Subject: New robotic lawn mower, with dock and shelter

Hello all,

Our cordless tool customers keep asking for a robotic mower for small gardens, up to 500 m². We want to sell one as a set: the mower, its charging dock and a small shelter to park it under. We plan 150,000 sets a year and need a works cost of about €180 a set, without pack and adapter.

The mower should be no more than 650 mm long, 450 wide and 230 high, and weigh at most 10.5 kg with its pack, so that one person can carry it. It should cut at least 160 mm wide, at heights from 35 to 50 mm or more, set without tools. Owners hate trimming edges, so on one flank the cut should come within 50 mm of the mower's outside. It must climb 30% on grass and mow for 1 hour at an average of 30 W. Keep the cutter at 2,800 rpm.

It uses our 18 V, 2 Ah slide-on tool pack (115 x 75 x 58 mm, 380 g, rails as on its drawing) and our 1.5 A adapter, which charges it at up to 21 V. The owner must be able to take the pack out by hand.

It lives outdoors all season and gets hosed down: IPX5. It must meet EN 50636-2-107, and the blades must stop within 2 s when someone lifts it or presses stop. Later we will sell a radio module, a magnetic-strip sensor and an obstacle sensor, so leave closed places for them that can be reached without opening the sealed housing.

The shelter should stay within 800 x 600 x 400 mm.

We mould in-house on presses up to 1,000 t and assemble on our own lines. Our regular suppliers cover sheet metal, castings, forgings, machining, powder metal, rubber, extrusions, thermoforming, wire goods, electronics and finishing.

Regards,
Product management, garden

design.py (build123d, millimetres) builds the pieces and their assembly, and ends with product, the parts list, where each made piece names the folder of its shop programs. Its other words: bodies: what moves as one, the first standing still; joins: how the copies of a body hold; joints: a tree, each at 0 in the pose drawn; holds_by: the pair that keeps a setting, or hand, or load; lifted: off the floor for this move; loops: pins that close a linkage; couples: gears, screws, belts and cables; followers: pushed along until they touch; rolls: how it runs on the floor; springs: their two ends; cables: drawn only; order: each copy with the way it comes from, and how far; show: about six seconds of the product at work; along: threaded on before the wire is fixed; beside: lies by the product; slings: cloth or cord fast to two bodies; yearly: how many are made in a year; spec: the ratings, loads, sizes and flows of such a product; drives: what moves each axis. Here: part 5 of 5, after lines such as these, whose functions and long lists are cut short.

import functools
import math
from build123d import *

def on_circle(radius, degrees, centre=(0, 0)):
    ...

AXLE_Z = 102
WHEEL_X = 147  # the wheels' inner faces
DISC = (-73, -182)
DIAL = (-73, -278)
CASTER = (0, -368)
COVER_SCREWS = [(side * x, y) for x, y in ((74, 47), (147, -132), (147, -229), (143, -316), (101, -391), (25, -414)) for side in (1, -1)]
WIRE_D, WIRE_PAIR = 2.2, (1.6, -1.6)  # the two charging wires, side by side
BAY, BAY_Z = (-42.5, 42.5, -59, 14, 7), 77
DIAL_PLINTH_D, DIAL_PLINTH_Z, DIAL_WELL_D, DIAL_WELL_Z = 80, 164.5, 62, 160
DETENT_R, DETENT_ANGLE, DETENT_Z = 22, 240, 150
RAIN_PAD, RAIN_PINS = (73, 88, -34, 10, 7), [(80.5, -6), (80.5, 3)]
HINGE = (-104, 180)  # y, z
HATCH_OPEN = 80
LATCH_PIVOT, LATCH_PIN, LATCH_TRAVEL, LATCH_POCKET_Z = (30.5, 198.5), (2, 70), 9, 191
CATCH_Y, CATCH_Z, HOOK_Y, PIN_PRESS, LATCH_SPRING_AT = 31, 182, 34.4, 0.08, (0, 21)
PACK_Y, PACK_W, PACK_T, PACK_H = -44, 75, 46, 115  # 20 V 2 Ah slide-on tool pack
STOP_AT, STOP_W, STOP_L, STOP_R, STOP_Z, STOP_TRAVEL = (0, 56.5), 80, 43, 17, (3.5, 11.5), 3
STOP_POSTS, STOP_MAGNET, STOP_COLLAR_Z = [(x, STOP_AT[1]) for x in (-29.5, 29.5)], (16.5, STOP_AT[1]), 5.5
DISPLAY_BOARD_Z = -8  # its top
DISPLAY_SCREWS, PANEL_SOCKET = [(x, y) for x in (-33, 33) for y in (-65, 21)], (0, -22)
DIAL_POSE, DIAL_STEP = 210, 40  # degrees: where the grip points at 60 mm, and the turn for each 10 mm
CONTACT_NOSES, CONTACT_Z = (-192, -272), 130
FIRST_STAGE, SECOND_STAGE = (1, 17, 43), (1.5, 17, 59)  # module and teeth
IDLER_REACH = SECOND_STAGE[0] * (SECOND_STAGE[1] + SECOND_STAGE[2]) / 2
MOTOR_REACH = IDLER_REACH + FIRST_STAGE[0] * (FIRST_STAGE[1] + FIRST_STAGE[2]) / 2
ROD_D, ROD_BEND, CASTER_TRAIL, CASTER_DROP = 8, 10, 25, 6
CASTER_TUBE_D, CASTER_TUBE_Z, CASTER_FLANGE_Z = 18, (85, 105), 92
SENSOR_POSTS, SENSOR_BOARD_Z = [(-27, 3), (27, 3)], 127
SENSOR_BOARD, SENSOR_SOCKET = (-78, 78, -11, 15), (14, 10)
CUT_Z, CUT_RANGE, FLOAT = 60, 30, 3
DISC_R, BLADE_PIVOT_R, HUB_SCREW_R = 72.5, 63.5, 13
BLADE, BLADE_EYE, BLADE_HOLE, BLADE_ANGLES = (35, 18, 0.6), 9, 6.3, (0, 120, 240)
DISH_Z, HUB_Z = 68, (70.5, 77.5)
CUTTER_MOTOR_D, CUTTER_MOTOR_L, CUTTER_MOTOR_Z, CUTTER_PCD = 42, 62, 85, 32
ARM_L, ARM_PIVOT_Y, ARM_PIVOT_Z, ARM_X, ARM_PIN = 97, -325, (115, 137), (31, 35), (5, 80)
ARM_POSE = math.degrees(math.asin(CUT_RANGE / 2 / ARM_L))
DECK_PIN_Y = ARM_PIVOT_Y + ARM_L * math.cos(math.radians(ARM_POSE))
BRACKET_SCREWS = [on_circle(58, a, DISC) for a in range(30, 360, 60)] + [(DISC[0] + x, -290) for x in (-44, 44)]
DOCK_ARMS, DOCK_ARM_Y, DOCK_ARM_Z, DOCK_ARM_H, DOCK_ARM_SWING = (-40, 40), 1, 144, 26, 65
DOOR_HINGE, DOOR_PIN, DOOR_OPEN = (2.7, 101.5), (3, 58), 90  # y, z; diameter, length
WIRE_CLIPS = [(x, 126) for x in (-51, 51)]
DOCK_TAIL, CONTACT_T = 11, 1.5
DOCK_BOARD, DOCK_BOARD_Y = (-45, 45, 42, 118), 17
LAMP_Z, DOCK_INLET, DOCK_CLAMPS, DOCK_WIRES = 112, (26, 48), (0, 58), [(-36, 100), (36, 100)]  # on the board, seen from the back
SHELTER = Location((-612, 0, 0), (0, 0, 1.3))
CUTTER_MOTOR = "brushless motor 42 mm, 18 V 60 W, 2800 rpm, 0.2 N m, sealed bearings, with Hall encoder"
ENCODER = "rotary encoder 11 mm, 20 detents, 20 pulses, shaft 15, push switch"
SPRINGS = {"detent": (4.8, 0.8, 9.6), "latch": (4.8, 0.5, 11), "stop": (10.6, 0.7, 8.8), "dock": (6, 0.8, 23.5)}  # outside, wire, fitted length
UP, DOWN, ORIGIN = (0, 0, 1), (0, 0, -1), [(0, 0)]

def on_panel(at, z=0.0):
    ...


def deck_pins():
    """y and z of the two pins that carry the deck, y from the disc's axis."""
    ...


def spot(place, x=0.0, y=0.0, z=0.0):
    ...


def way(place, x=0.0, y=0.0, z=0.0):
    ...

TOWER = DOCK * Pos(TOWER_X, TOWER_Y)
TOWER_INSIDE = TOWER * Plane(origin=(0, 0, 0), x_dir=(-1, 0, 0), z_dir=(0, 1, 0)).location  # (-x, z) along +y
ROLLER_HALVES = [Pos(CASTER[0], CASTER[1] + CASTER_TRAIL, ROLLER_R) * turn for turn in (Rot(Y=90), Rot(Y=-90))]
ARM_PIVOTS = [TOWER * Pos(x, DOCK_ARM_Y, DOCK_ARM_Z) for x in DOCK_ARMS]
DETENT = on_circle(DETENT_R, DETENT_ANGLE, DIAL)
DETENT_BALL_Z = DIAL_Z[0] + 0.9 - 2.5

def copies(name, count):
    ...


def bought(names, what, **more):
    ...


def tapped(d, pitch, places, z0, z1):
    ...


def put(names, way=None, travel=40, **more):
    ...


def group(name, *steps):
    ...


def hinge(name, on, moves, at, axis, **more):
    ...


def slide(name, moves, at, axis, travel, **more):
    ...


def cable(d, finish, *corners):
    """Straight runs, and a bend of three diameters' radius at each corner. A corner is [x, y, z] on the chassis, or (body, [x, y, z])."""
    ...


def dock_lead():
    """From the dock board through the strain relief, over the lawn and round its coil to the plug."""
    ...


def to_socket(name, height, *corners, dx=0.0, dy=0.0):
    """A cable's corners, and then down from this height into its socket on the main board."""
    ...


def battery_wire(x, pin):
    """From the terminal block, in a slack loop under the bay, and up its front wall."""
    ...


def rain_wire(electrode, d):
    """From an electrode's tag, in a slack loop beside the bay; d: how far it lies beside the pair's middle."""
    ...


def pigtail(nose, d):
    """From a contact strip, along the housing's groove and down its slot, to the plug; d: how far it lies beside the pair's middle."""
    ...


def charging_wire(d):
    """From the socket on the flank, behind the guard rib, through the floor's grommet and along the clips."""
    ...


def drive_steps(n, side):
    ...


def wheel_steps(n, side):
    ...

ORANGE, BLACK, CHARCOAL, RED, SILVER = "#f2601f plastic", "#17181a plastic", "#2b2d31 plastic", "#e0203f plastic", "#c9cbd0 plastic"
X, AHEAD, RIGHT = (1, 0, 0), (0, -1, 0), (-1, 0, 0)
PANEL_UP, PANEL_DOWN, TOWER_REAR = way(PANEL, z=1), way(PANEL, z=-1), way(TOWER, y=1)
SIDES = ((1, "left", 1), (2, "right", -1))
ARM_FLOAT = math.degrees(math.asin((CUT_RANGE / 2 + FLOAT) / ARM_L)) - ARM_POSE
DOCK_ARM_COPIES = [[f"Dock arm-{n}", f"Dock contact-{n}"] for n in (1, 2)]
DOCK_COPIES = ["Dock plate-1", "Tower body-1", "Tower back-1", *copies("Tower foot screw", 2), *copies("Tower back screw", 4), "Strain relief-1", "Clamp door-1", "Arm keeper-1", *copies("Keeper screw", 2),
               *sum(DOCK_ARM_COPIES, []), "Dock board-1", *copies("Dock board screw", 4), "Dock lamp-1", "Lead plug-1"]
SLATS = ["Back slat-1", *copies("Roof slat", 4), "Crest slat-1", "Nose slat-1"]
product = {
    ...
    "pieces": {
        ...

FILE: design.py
        **bought("Cutter motor shaft", CUTTER_MOTOR, material="stainless steel", finish="steel", grams=20,
                 threads=tapped(4, 0.7, ORIGIN, HUB_Z[0] - 1 - CUTTER_MOTOR_Z, HUB_Z[0] + 9 - CUTTER_MOTOR_Z)),
        **bought("Battery pack", "lithium-ion slide-on battery pack 20 V 2 Ah (5 cells, 18 V nominal) in its housing, with protection board and thermistor", material="PC-ABS", finish=BLACK, grams=380),
        **bought("Battery terminal", "four-blade terminal block for 20 V slide-on packs, 20 A", material="PA6", finish=BLACK, grams=18),
        **bought("Display", "graphic LCD 128 x 64 on a backlight frame, 58 x 26, 3.3 V", material="glass", finish="#8d968c plastic", grams=14),
        **bought("Encoder body", ENCODER, material="zinc steel", finish="zinc steel", grams=4.5), **bought("Encoder shaft", ENCODER, material="aluminium", finish="aluminium", grams=1),
        **bought("Strain relief", "strain relief bushing, hole 8 x 7.3, round cord 3.8", material="pa6", finish=BLACK, grams=0.54),
        **bought("Lead plug", "sealed two-pin cable plug, 30 V 4 A", material="PVC", finish=BLACK, grams=10),
    },
    "bodies": {
        "chassis": ["Chassis tub-1"],
        **{f"{name} wheel": [f"{piece}-{n}" for piece in ("Axle", "Axle gear", "Tail bearing inner ring", "Main bearing inner ring", "Drive wheel", "Wheel tread", "Wheel washer", "Wheel nut", "Wheel cap")] for n, name, _ in SIDES},
        **{f"{name} cluster": [f"Cluster gear-{n}"] for n, name, _ in SIDES},
        **{f"{name} motor shaft": [f"Wheel motor shaft-{n}", f"Motor pinion-{n}"] for n, name, _ in SIDES},
        "caster": ["Caster rod-1", "Stem collar-1", "Stem retainer-1", "Magnet holder-1", "Lift magnet-1", *copies("Roller bearing inner ring", 2), "Roller collar-1", "Roller retainer-1"],
        "roller": [*copies("Caster roller half", 2), *copies("Roller bearing outer ring", 2)],
        "lower arm": ["Deck arm-1"], "upper arm": ["Deck arm-2"],
        "deck": ["Motor cup-1", *copies("Deck pin", 2), *copies("Deck pin retainer", 4), "Cutter motor case-1", "Cutter O-ring-1", *copies("Cutter motor screw, thread lock", 4),
                 "Disc shield-1", *copies("Shield screw", 3), "Side guard-1", *copies("Side guard screw", 2)],
        "disc": ["Cutter motor shaft-1", "Disc hub-1", "Hub screw, thread lock-1", "Cutting disc-1", *copies("Disc screw", 3), *copies("Blade insert", 3), *copies("Blade screw, thread lock", 3)],
        **{f"blade {n}": [f"Blade-{n}"] for n in (1, 2, 3)},
        "dial": ["Height cam-1", "Height dial-1", "Dial screw-1", "Dial cap-1"], "detent": ["Detent ball-1"],
        "hatch": ["Battery hatch-1", "Latch pin-1", "Pack pad-1"], "latch": ["Hatch latch-1"], "battery": ["Battery pack-1"],
        "stop button": ["Stop button-1", "Stop pin-1", "Stop magnet-1", *copies("Stop washer", 2), *copies("Stop screw", 2)], "selector": ["Encoder shaft-1", "Selector knob-1", "Selector seal-1"],
        **{f"dock arm {n}": DOCK_ARM_COPIES[n - 1] for n in (1, 2)}, "clamp door": ["Clamp door-1"],
    },
    "joins": [
        # the roller's moulded seats may hold their bearings tight or just free; shoulders keep them in either way
        *[[f"{a}-{n}", f"{b}-{n}", how] for n in (1, 2) for a, b, how in (
            ("Axle seal", "Gear cover", "press"), ("Idler pin", "Gear case", "press"),
            ("Motor pinion", "Wheel motor shaft", "glue"), ("Main bearing inner ring", "Axle", "press"), ("Tail bearing inner ring", "Axle", "press"), ("Wheel cap", "Drive wheel", "snap"),
            ("Axle gear", "Axle", "press"), ("Wheel tread", "Drive wheel", "overmould"), ("Dock arm", "Dock contact", "overmould"),
            ("Roller bearing outer ring", "Caster roller half", "press"))],
        *[[f"{a}-{n}", b, how] for n in (1, 2) for a, b, how in (
            ("Caster bush", "Caster housing-1", "press"), ("Bracket pin", "Deck bracket-1", "press"), ("Deck pin", "Motor cup-1", "press"),
            ("Key pair", "Control panel-1", "glue"), ("Contact strip", "Contact holder-1", "glue"))],
        *[[insert, "Cutting disc-1", "press"] for insert in copies("Blade insert", 3)],  # knurled, and melted in
        *[[retainer, f"Deck pin-{k // 2 + 1}", "press"] for k, retainer in enumerate(copies("Deck pin retainer", 4))],
        *[[f"{place} {piece}-1", "Caster rod-1", how] for place in ("Stem", "Roller") for piece, how in (("collar", "weld"), ("retainer", "press"))],
        ["Magnet holder-1", "Caster rod-1", "glue"], ["Lift magnet-1", "Magnet holder-1", "glue"], ["Caster roller half-1", "Caster roller half-2", "weld"],
        ["Vent membrane-1", "Chassis tub-1", "weld"], ["Lead grommet-1", "Chassis tub-1", "snap"], ["Scale ring-1", "Top cover-1", "glue"], ["Dial cap-1", "Height dial-1", "glue"],
        ["Hatch pin-1", "Hinge block-1", "press"], ["Latch pin-1", "Battery hatch-1", "press"], ["Display window-1", "Control panel-1", "glue"], ["Display-1", "Display board-1", "solder"],
        ["Encoder body-1", "Display board-1", "solder"], ["Selector knob-1", "Encoder shaft-1", "press"], ["Selector seal-1", "Selector knob-1", "press"], ["Stop magnet-1", "Stop button-1", "glue"],
        ["Stop pin-1", "Stop button-1", "press"], ["Lower stop bush-1", "Control panel-1", "press"], ["Upper stop bush-1", "Control panel-1", "press"], ["Drain grommet-1", "Chassis tub-1", "snap"],
        ["Hatch gasket-1", "Top cover-1", "glue"], ["Pack pad-1", "Battery hatch-1", "glue"],
        ["Dock lamp-1", "Dock board-1", "solder"], ["Dock lamp-1", "Tower body-1", "glue"], ["Strain relief-1", "Tower back-1", "snap"], ["Lead plug-1", "Dock plate-1", "rests"],
        # these spigots only locate, and may be tight or free: the screws beside them hold
        ["Arm keeper-1", "Tower body-1", "press"], ["Tower back-1", "Tower body-1", "press"], ["Tower body-1", "Dock plate-1", "press"],
        *[[slat, frame, "press"] for slat in SLATS for frame in ("Right frame-1", "Left frame-1")],
    ],
    "joints": [
        *[hinge(f"{name} {part}", "chassis", f"{name} {part}", (side * WHEEL_X, -reach, AXLE_Z), X) for _, name, side in SIDES
          for part, reach in (("wheel", 0), ("cluster", IDLER_REACH), ("motor shaft", MOTOR_REACH))],
        {"name": "caster", "type": "turn-slide", "on": "chassis", "moves": "caster", "at": [*CASTER, CASTER_TUBE_Z[0]], "axis": [0, 0, -1], "range": [0, CASTER_DROP], "lifted": True, "holds_by": "load"},
        hinge("roller", "caster", "roller", spot(ROLLER_HALVES[0]), X),
        hinge("deck lift", "chassis", "lower arm", (DISC[0], ARM_PIVOT_Y, ARM_PIVOT_Z[0]), X, range=[-2 * ARM_POSE, ARM_FLOAT], after={"height dial": -3 * DIAL_STEP}),
        hinge("upper arm", "chassis", "upper arm", (DISC[0], ARM_PIVOT_Y, ARM_PIVOT_Z[1]), X),
        hinge("deck", "lower arm", "deck", (DISC[0], DECK_PIN_Y, deck_pins()[0][1]), X),
        hinge("disc", "deck", "disc", (*DISC, CUT_Z), UP),
        *[hinge(f"blade {n + 1}", "disc", f"blade {n + 1}", (*on_circle(BLADE_PIVOT_R, a, DISC), CUT_Z), UP, holds_by="load") for n, a in enumerate(BLADE_ANGLES)],
        hinge("height dial", "chassis", "dial", (*DIAL, DIAL_WELL_Z), UP, range=[-3 * DIAL_STEP, 0], holds_by=["Detent ball-1", "Height dial-1"]),
        slide("detent", "detent", (*DETENT, DETENT_BALL_Z), UP, (-1, 0)),
        hinge("hatch", "chassis", "hatch", (0, *HINGE), X, range=[0, HATCH_OPEN], after={"latch": LATCH_TRAVEL}, holds_by="hand"),
        hinge("latch", "hatch", "latch", (0, *LATCH_PIVOT), X, range=[0, LATCH_TRAVEL]),
        slide("battery", "battery", (0, PACK_Y, BAY_Z), UP, (0, PACK_H + 5), comes_out=True, lifts_off=True, after={"latch": LATCH_TRAVEL, "hatch": HATCH_OPEN}),
        slide("stop button", "stop button", on_panel(STOP_AT), PANEL_DOWN, (0, STOP_TRAVEL)),
        hinge("selector", "chassis", "selector", on_panel((0, 0)), PANEL_UP),  # it also presses in by 0.5, as the four keys do on their web
        # the dock's arms and door turn in its tower, which is counted with the chassis
        *[hinge(f"dock arm {n + 1}", "chassis", f"dock arm {n + 1}", spot(pivot), UP, range=[-DOCK_ARM_SWING, DOCK_ARM_SWING]) for n, pivot in enumerate(ARM_PIVOTS)],
        hinge("clamp door", "chassis", "clamp door", spot(TOWER, 0, *DOOR_HINGE), way(TOWER, x=-1), range=[0, DOOR_OPEN], holds_by="hand"),
    ],
    "loops": [{"between": ["upper arm", "deck"], "at": [DISC[0], DECK_PIN_Y, deck_pins()[1][1]], "axis": list(X)}],
    "couples": [couple for n, name, _ in SIDES for couple in (
        {"follows": f"{name} cluster", "drive": f"{name} wheel", "ratio": -SECOND_STAGE[2] / SECOND_STAGE[1], "between": [f"Cluster gear-{n}", f"Axle gear-{n}"]},
        {"follows": f"{name} motor shaft", "drive": f"{name} cluster", "ratio": -FIRST_STAGE[2] / FIRST_STAGE[1], "between": [f"Motor pinion-{n}", f"Cluster gear-{n}"]})],
    "followers": [{"joint": "detent", "between": ["Detent ball-1", "Height dial-1"], "toward": 1}],
    "drives": [*[{"joint": f"{name} wheel", "by": [f"Wheel motor case-{n}", f"Wheel motor shaft-{n}"], "rated": 2, "peak": 4, "speed": 180} for n, name, _ in SIDES],
               {"joint": "disc", "by": ["Cutter motor case-1", "Cutter motor shaft-1"], "rated": 0.2, "peak": 0.4, "speed": 2800 * 6}],
    "rolls": {"along": list(AHEAD), "wheels": [["left wheel", "Wheel tread-1"], ["right wheel", "Wheel tread-2"], ["roller", *copies("Caster roller half", 2)]]},
    "slings": [["Bellows-1", "chassis", "deck"]],  # its rubber fold rolls, and never goes taut
    "springs": [
        {"copy": "Detent spring-1", "from": ["chassis", [*DETENT, DETENT_Z]], "to": ["detent", [*DETENT, DETENT_Z + SPRINGS["detent"][2]]]},
        {"copy": "Latch spring-1", "from": ["hatch", [*LATCH_SPRING_AT, LATCH_POCKET_Z]], "to": ["latch", [*LATCH_SPRING_AT, LATCH_POCKET_Z + SPRINGS["latch"][2]]]},
        *[{"copy": f"Stop spring-{n + 1}", "from": ["chassis", list(on_panel(at, STOP_Z[0] - STOP_TRAVEL))], "to": ["stop button", list(on_panel(at, STOP_Z[1] - 2.2))]} for n, at in enumerate(STOP_POSTS)],
        *[{"copy": f"Dock spring-{n + 1}", "from": ["chassis", spot(pivot, y=DOCK_TAIL + SPRINGS["dock"][2])], "to": [f"dock arm {n + 1}", spot(pivot, y=DOCK_TAIL)]} for n, pivot in enumerate(ARM_PIVOTS)],
    ],
    # Rails. 18 V (15 to 21) from the pack through a 10 A fuse and the power switch: 1.5 A mowing, 8 A peak. 12 V for the gates, 5 V 0.3 A and 3.3 V 0.15 A from the main board's regulators.
    #        The panel's on/off key closes the power switch, and the processor holds it; off, the pack feeds nothing.
    #        1.5 A, up to 21 V, from the mains adapter through the dock lead, a 3 A fuse on the dock board, the contacts and their plug, to a 3 A fuse, a shunt and the charge switch on the main board.
    # Wheel motors (2 x 18 V, 1 A, 2 A peak, Hall sensors) and cutter motor (18 V, 3.5 A, 6 A peak, Hall sensors): a three-phase bridge each on the main board, one eight-core lead each.
    # Stop button: its magnet works two Hall switches on the display board; one tells the processor, the other trips a latch on the main board. Panel lead.
    # The latch, which a reset of the processor trips too, cuts all three bridges off from the processor and closes their low sides, until it is armed again; a lift does so to the cutter's.
    # Wire coils and lift Hall switch: sensor board, sensor lead. Rain electrodes: two wires, from a solder tag under each one's nut to the main board. No mechanical brakes: the bridges short the windings.
    # The mains adapter, the boundary wire (it ends in the clamps behind the tower's door) and the plugs on the boards are not drawn
    "cables": [
        *[cable(d, colour, *battery_wire(x, pin)) for d, colour, x, pin in ((WIRE_D, "red rubber", -1.8, -4), (WIRE_D, "black rubber", 0.5, 0), (1.2, "white rubber", 2.3, 4))],
        cable(5, "black rubber", *to_socket("left wheel", 128, (21.5, -93, 102), (4, -93, 102), (4, -114, 128))),
        cable(5, "black rubber", *to_socket("right wheel", 139, (-21.5, -81, 102), (-4, -81, 102), (-4, -100, 139))),
        cable(5.5, "black rubber", *to_socket("cutter", 130, ("deck", (DISC[0], DISC[1] + 20.5, 142)), ("deck", (DISC[0], DISC[1] + 39, 142)), (-10, -143, 130))),
        cable(4, "grey rubber", *to_socket("panel", 126, on_panel(PANEL_SOCKET, DISPLAY_BOARD_Z - 7), on_panel(PANEL_SOCKET, -36), (55, -315, 126), (105, -315, 126))),
        cable(3.5, "grey rubber", *to_socket("sensor", 115, *[(CASTER[0] + SENSOR_SOCKET[0], CASTER[1] + SENSOR_SOCKET[1], z) for z in (SENSOR_BOARD_Z - 5, 107)],
                                             (14, -336, 104), (-6, -326, 85), (-6, -258, 85), (18, -256, 115))),
        *[cable(1.6, "grey rubber", *rain_wire(electrode, d)) for electrode, d in zip(RAIN_PINS, (-1, 1))],
        *[cable(WIRE_D, colour, *way) for colour, nose, d in zip(("black rubber", "red rubber"), CONTACT_NOSES, reversed(WIRE_PAIR)) for way in (pigtail(nose, d), charging_wire(d))],
        *[cable(2, colour, (f"dock arm {n + 1}", spot(pivot, 0, 4, -2)), spot(TOWER, x, 7.5, z + 13), spot(TOWER, x, 7.5, z - 14), spot(TOWER_INSIDE, *eye, 7.5), spot(TOWER_INSIDE, *eye, DOCK_BOARD_Y))
          for n, (colour, pivot, (x, z), eye) in enumerate(zip(("red rubber", "black rubber"), ARM_PIVOTS, WIRE_CLIPS, reversed(DOCK_WIRES)))],
        dock_lead(),
    ],
    "order": [
        put("Chassis tub-1"), put("Vent membrane-1", UP, 60), put("Lead grommet-1", UP, 60), put("Drain grommet-1", UP, 100),
        put("Module lid-1", DOWN), put(copies("Module lid screw", 3), DOWN), put("Vent cover-1", DOWN), put(copies("Vent cover screw", 2), DOWN),
        *drive_steps(1, 1), *drive_steps(2, -1),
        group("caster housing", put("Caster housing-1"), put("Caster bush-1", DOWN), put("Caster bush-2", UP)),
        put("Caster O-ring-1", UP, 60), put("@caster housing", UP, 60), put(copies("Caster screw", 3), UP, 60),
        group("roller", put("Caster roller half-1"), put("Caster roller half-2", RIGHT), *[put([f"Roller bearing inner ring-{n}", f"Roller bearing outer ring-{n}"], (side, 0, 0)) for n, _, side in SIDES]),
        group("caster", put("Caster rod-1"), put("Stem collar-1", UP, 50), put("Roller collar-1", RIGHT, 70), put("@roller", RIGHT, 70), put("Roller retainer-1", RIGHT)), put("@caster", DOWN, 60),
        put("Stem retainer-1", UP), put("Magnet holder-1", UP), put("Lift magnet-1", UP), put("Sensor board-1", UP), put(copies("Sensor board screw", 2), UP),
        group("cutter", put("Motor cup-1"), put("Cutter O-ring-1", UP, 90), put(["Cutter motor case-1", "Cutter motor shaft-1"], UP, 90), put(copies("Cutter motor screw, thread lock", 4), DOWN)),
        group("lift", put("Deck bracket-1"), put("Height cam-1", UP, 70), put("Deck arm-1", UP, 70), put("Bracket pin-1", X, 90), put("Deck arm-2", UP, 70),
              put("Bracket pin-2", X, 90), put("@cutter", UP, 100), put(copies("Deck pin", 2), X, 90), put(copies("Deck pin retainer", 4)[::2], X), put(copies("Deck pin retainer", 4)[1::2], RIGHT)),
        put("Bellows-1", UP, 60), put("@lift", UP, 90), put(copies("Deck bracket screw", len(BRACKET_SCREWS)), DOWN),
        put("Main board-1", UP, 60), put(copies("Main board screw", 4), UP, 60), put("Perimeter seal-1", UP, 60),
        group("display", put("Display board-1"), put("Display-1", PANEL_UP), put(["Encoder body-1", "Encoder shaft-1"], PANEL_UP)),
        group("stop button", put("Stop button-1"), put("Stop pin-1", PANEL_DOWN), put("Stop magnet-1", PANEL_DOWN)), group("selector", put("Selector knob-1"), put("Selector seal-1", PANEL_DOWN)),
        group("panel", put("Control panel-1"), put("Display window-1", PANEL_UP), put(copies("Key pair", 2), PANEL_DOWN), put("Lower stop bush-1", PANEL_UP), put("Upper stop bush-1", PANEL_UP),
              put(copies("Stop spring", 2), PANEL_UP), put("@stop button", PANEL_UP, 50),
              put(copies("Stop washer", 2), PANEL_DOWN), put(copies("Stop screw", 2), PANEL_DOWN), put("@display", PANEL_DOWN, 60), put(copies("Display board screw", 4), PANEL_DOWN), put("@selector", PANEL_UP)),
        group("contacts", put("Contact holder-1"), put(copies("Contact strip", 2), RIGHT)),
        group("hatch", put("Battery hatch-1"), put("Pack pad-1", DOWN), put("Hinge block-1", DOWN), put("Hatch pin-1", X, 110)),
        group("cover", put("Top cover-1"), put("Blanking plate-1", UP), put(copies("Blanking plate screw", 2), UP), put("Scale ring-1", UP), put(copies("Rain electrode", 2), UP),
              put(copies("Rain tag", 2), DOWN), put(copies("Rain nut", 2), DOWN),
              put("Terminal O-ring-1", UP, 130), put("Battery terminal-1", UP, 130), put(copies("Terminal screw", 2), DOWN),
              put("Battery pack-1", UP, 130),
              put("Hatch gasket-1", UP), put("@hatch", UP), put(copies("Hinge block screw", 2), DOWN), put("Panel gasket-1", PANEL_UP), put("@panel", PANEL_UP, 50), put(copies("Panel screw", 6), PANEL_DOWN),
              put("Contact housing-1", RIGHT), put(copies("Contact housing screw", 2), X, 16)),
        put("@cover", UP, 130), put(copies("Cover screw", len(COVER_SCREWS)), DOWN), put(copies("Corner screw", 2), DOWN, 70), put("Nose box-1", DOWN), put(copies("Nose box screw", 2), DOWN),
        put("Dial O-ring-1", UP), put("Detent spring-1", UP), put("Detent ball-1", UP), put("Height dial-1", UP), put("Dial screw-1", UP), put("Dial cap-1", UP),
        *wheel_steps(1, 1), *wheel_steps(2, -1), put(copies("Shell grommet", 4), UP, 60),
        group("shell", put("Orange shell-1"), put("Side skirt-1", DOWN, 80), put("Front comb-1", DOWN, 80), put(copies("Guard screw", 6), DOWN, 50)),
        put("@shell", UP, 200), put(copies("Shell washer", 4), DOWN), put(copies("Shell screw", 4), DOWN), put("@contacts", RIGHT), put("Contact holder screw-1", RIGHT),
        put(["Charging socket-1", "Charging plug-1"], DOWN, 70), put("Charging socket screw-1", DOWN, 70),  # the socket hangs on the tub's lead, and the plug on the contacts'
        put("Disc shield-1", DOWN, 60), put(copies("Shield screw", 3), DOWN), put("Disc hub-1", DOWN), put("Hub screw, thread lock-1", DOWN),
        group("disc", put("Cutting disc-1"), put(copies("Blade insert", 3), DOWN), put(copies("Blade", 3), DOWN), put(copies("Blade screw, thread lock", 3), DOWN)),
        put("@disc", DOWN), put(copies("Disc screw", 3), DOWN), put("Side guard-1", DOWN), put(copies("Side guard screw", 2), DOWN),
        put("Latch spring-1", UP), put("Hatch latch-1", UP, turn={"at": [0, *LATCH_PIVOT], "axis": list(X), "angle": LATCH_TRAVEL}), put("Latch pin-1", X, 120),
        *[group(f"dock arm {n}", put(f"Dock contact-{n}"), put(f"Dock arm-{n}", TOWER_REAR)) for n in (1, 2)],
        group("dock board", put("Dock board-1"), put("Dock lamp-1", way(TOWER, y=-1))),
        group("tower back", put("Tower back-1"), put("Strain relief-1", TOWER_REAR)),
        group("tower", put("Tower body-1"),
              put("Clamp door-1", turn={"at": spot(TOWER, 0, *DOOR_HINGE), "axis": way(TOWER, x=-1), "angle": DOOR_OPEN}, path=[way(TOWER, y=20), way(TOWER, z=-5), way(TOWER, y=70)]),
              put("@dock arm 1", TOWER_REAR, 90), put("@dock arm 2", TOWER_REAR, 90), put(copies("Dock spring", 2), TOWER_REAR), put("Arm keeper-1", TOWER_REAR), put(copies("Keeper screw", 2), TOWER_REAR),
              put("@dock board", TOWER_REAR), put(copies("Dock board screw", 4), TOWER_REAR), put("@tower back", TOWER_REAR), put(copies("Tower back screw", 4), TOWER_REAR)),
        put("Dock plate-1", UP), put("@tower", UP), put(copies("Tower foot screw", 2), DOWN), put("Lead plug-1", UP),
        group("shelter", put("Right frame-1"), *[put(name, way(SHELTER, x=-1), 70) for name in SLATS], put("Left frame-1", way(SHELTER, x=-1), 70),
              put(copies("Slat screw", 14)[:7], way(SHELTER, x=1)), put(copies("Slat screw", 14)[7:], way(SHELTER, x=-1)),
              put(copies("Foot nut", 4)[:2], way(SHELTER, x=-1)), put(copies("Foot nut", 4)[2:], way(SHELTER, x=1)), put(copies("Shelter foot", 2), DOWN), put(copies("Foot screw", 4), DOWN)),
        put("@shelter", UP, 100),
    ],
    "beside": [*DOCK_COPIES, "Right frame-1", "Left frame-1", *SLATS, *copies("Slat screw", 14), *copies("Shelter foot", 2), *copies("Foot screw", 4), *copies("Foot nut", 4)],
    "show": [
        {"move": {"height dial": -3 * DIAL_STEP, "deck lift": -2 * ARM_POSE}, "seconds": 1.5},
        {"move": {"roll": 450, "disc": 2880}, "seconds": 3, "steady": True},
        {"move": {"stop button": STOP_TRAVEL, "latch": LATCH_TRAVEL}, "seconds": 0.4},
        {"move": {"hatch": HATCH_OPEN, "stop button": 0, "height dial": 0, "deck lift": 0}, "seconds": 1.2},
    ],
    "spec": {"grams": 9200, "volts": 18, "watts": 30, "run_hours": 1, "ip": 45, "use": "outdoor", "rpm": 2800},
}
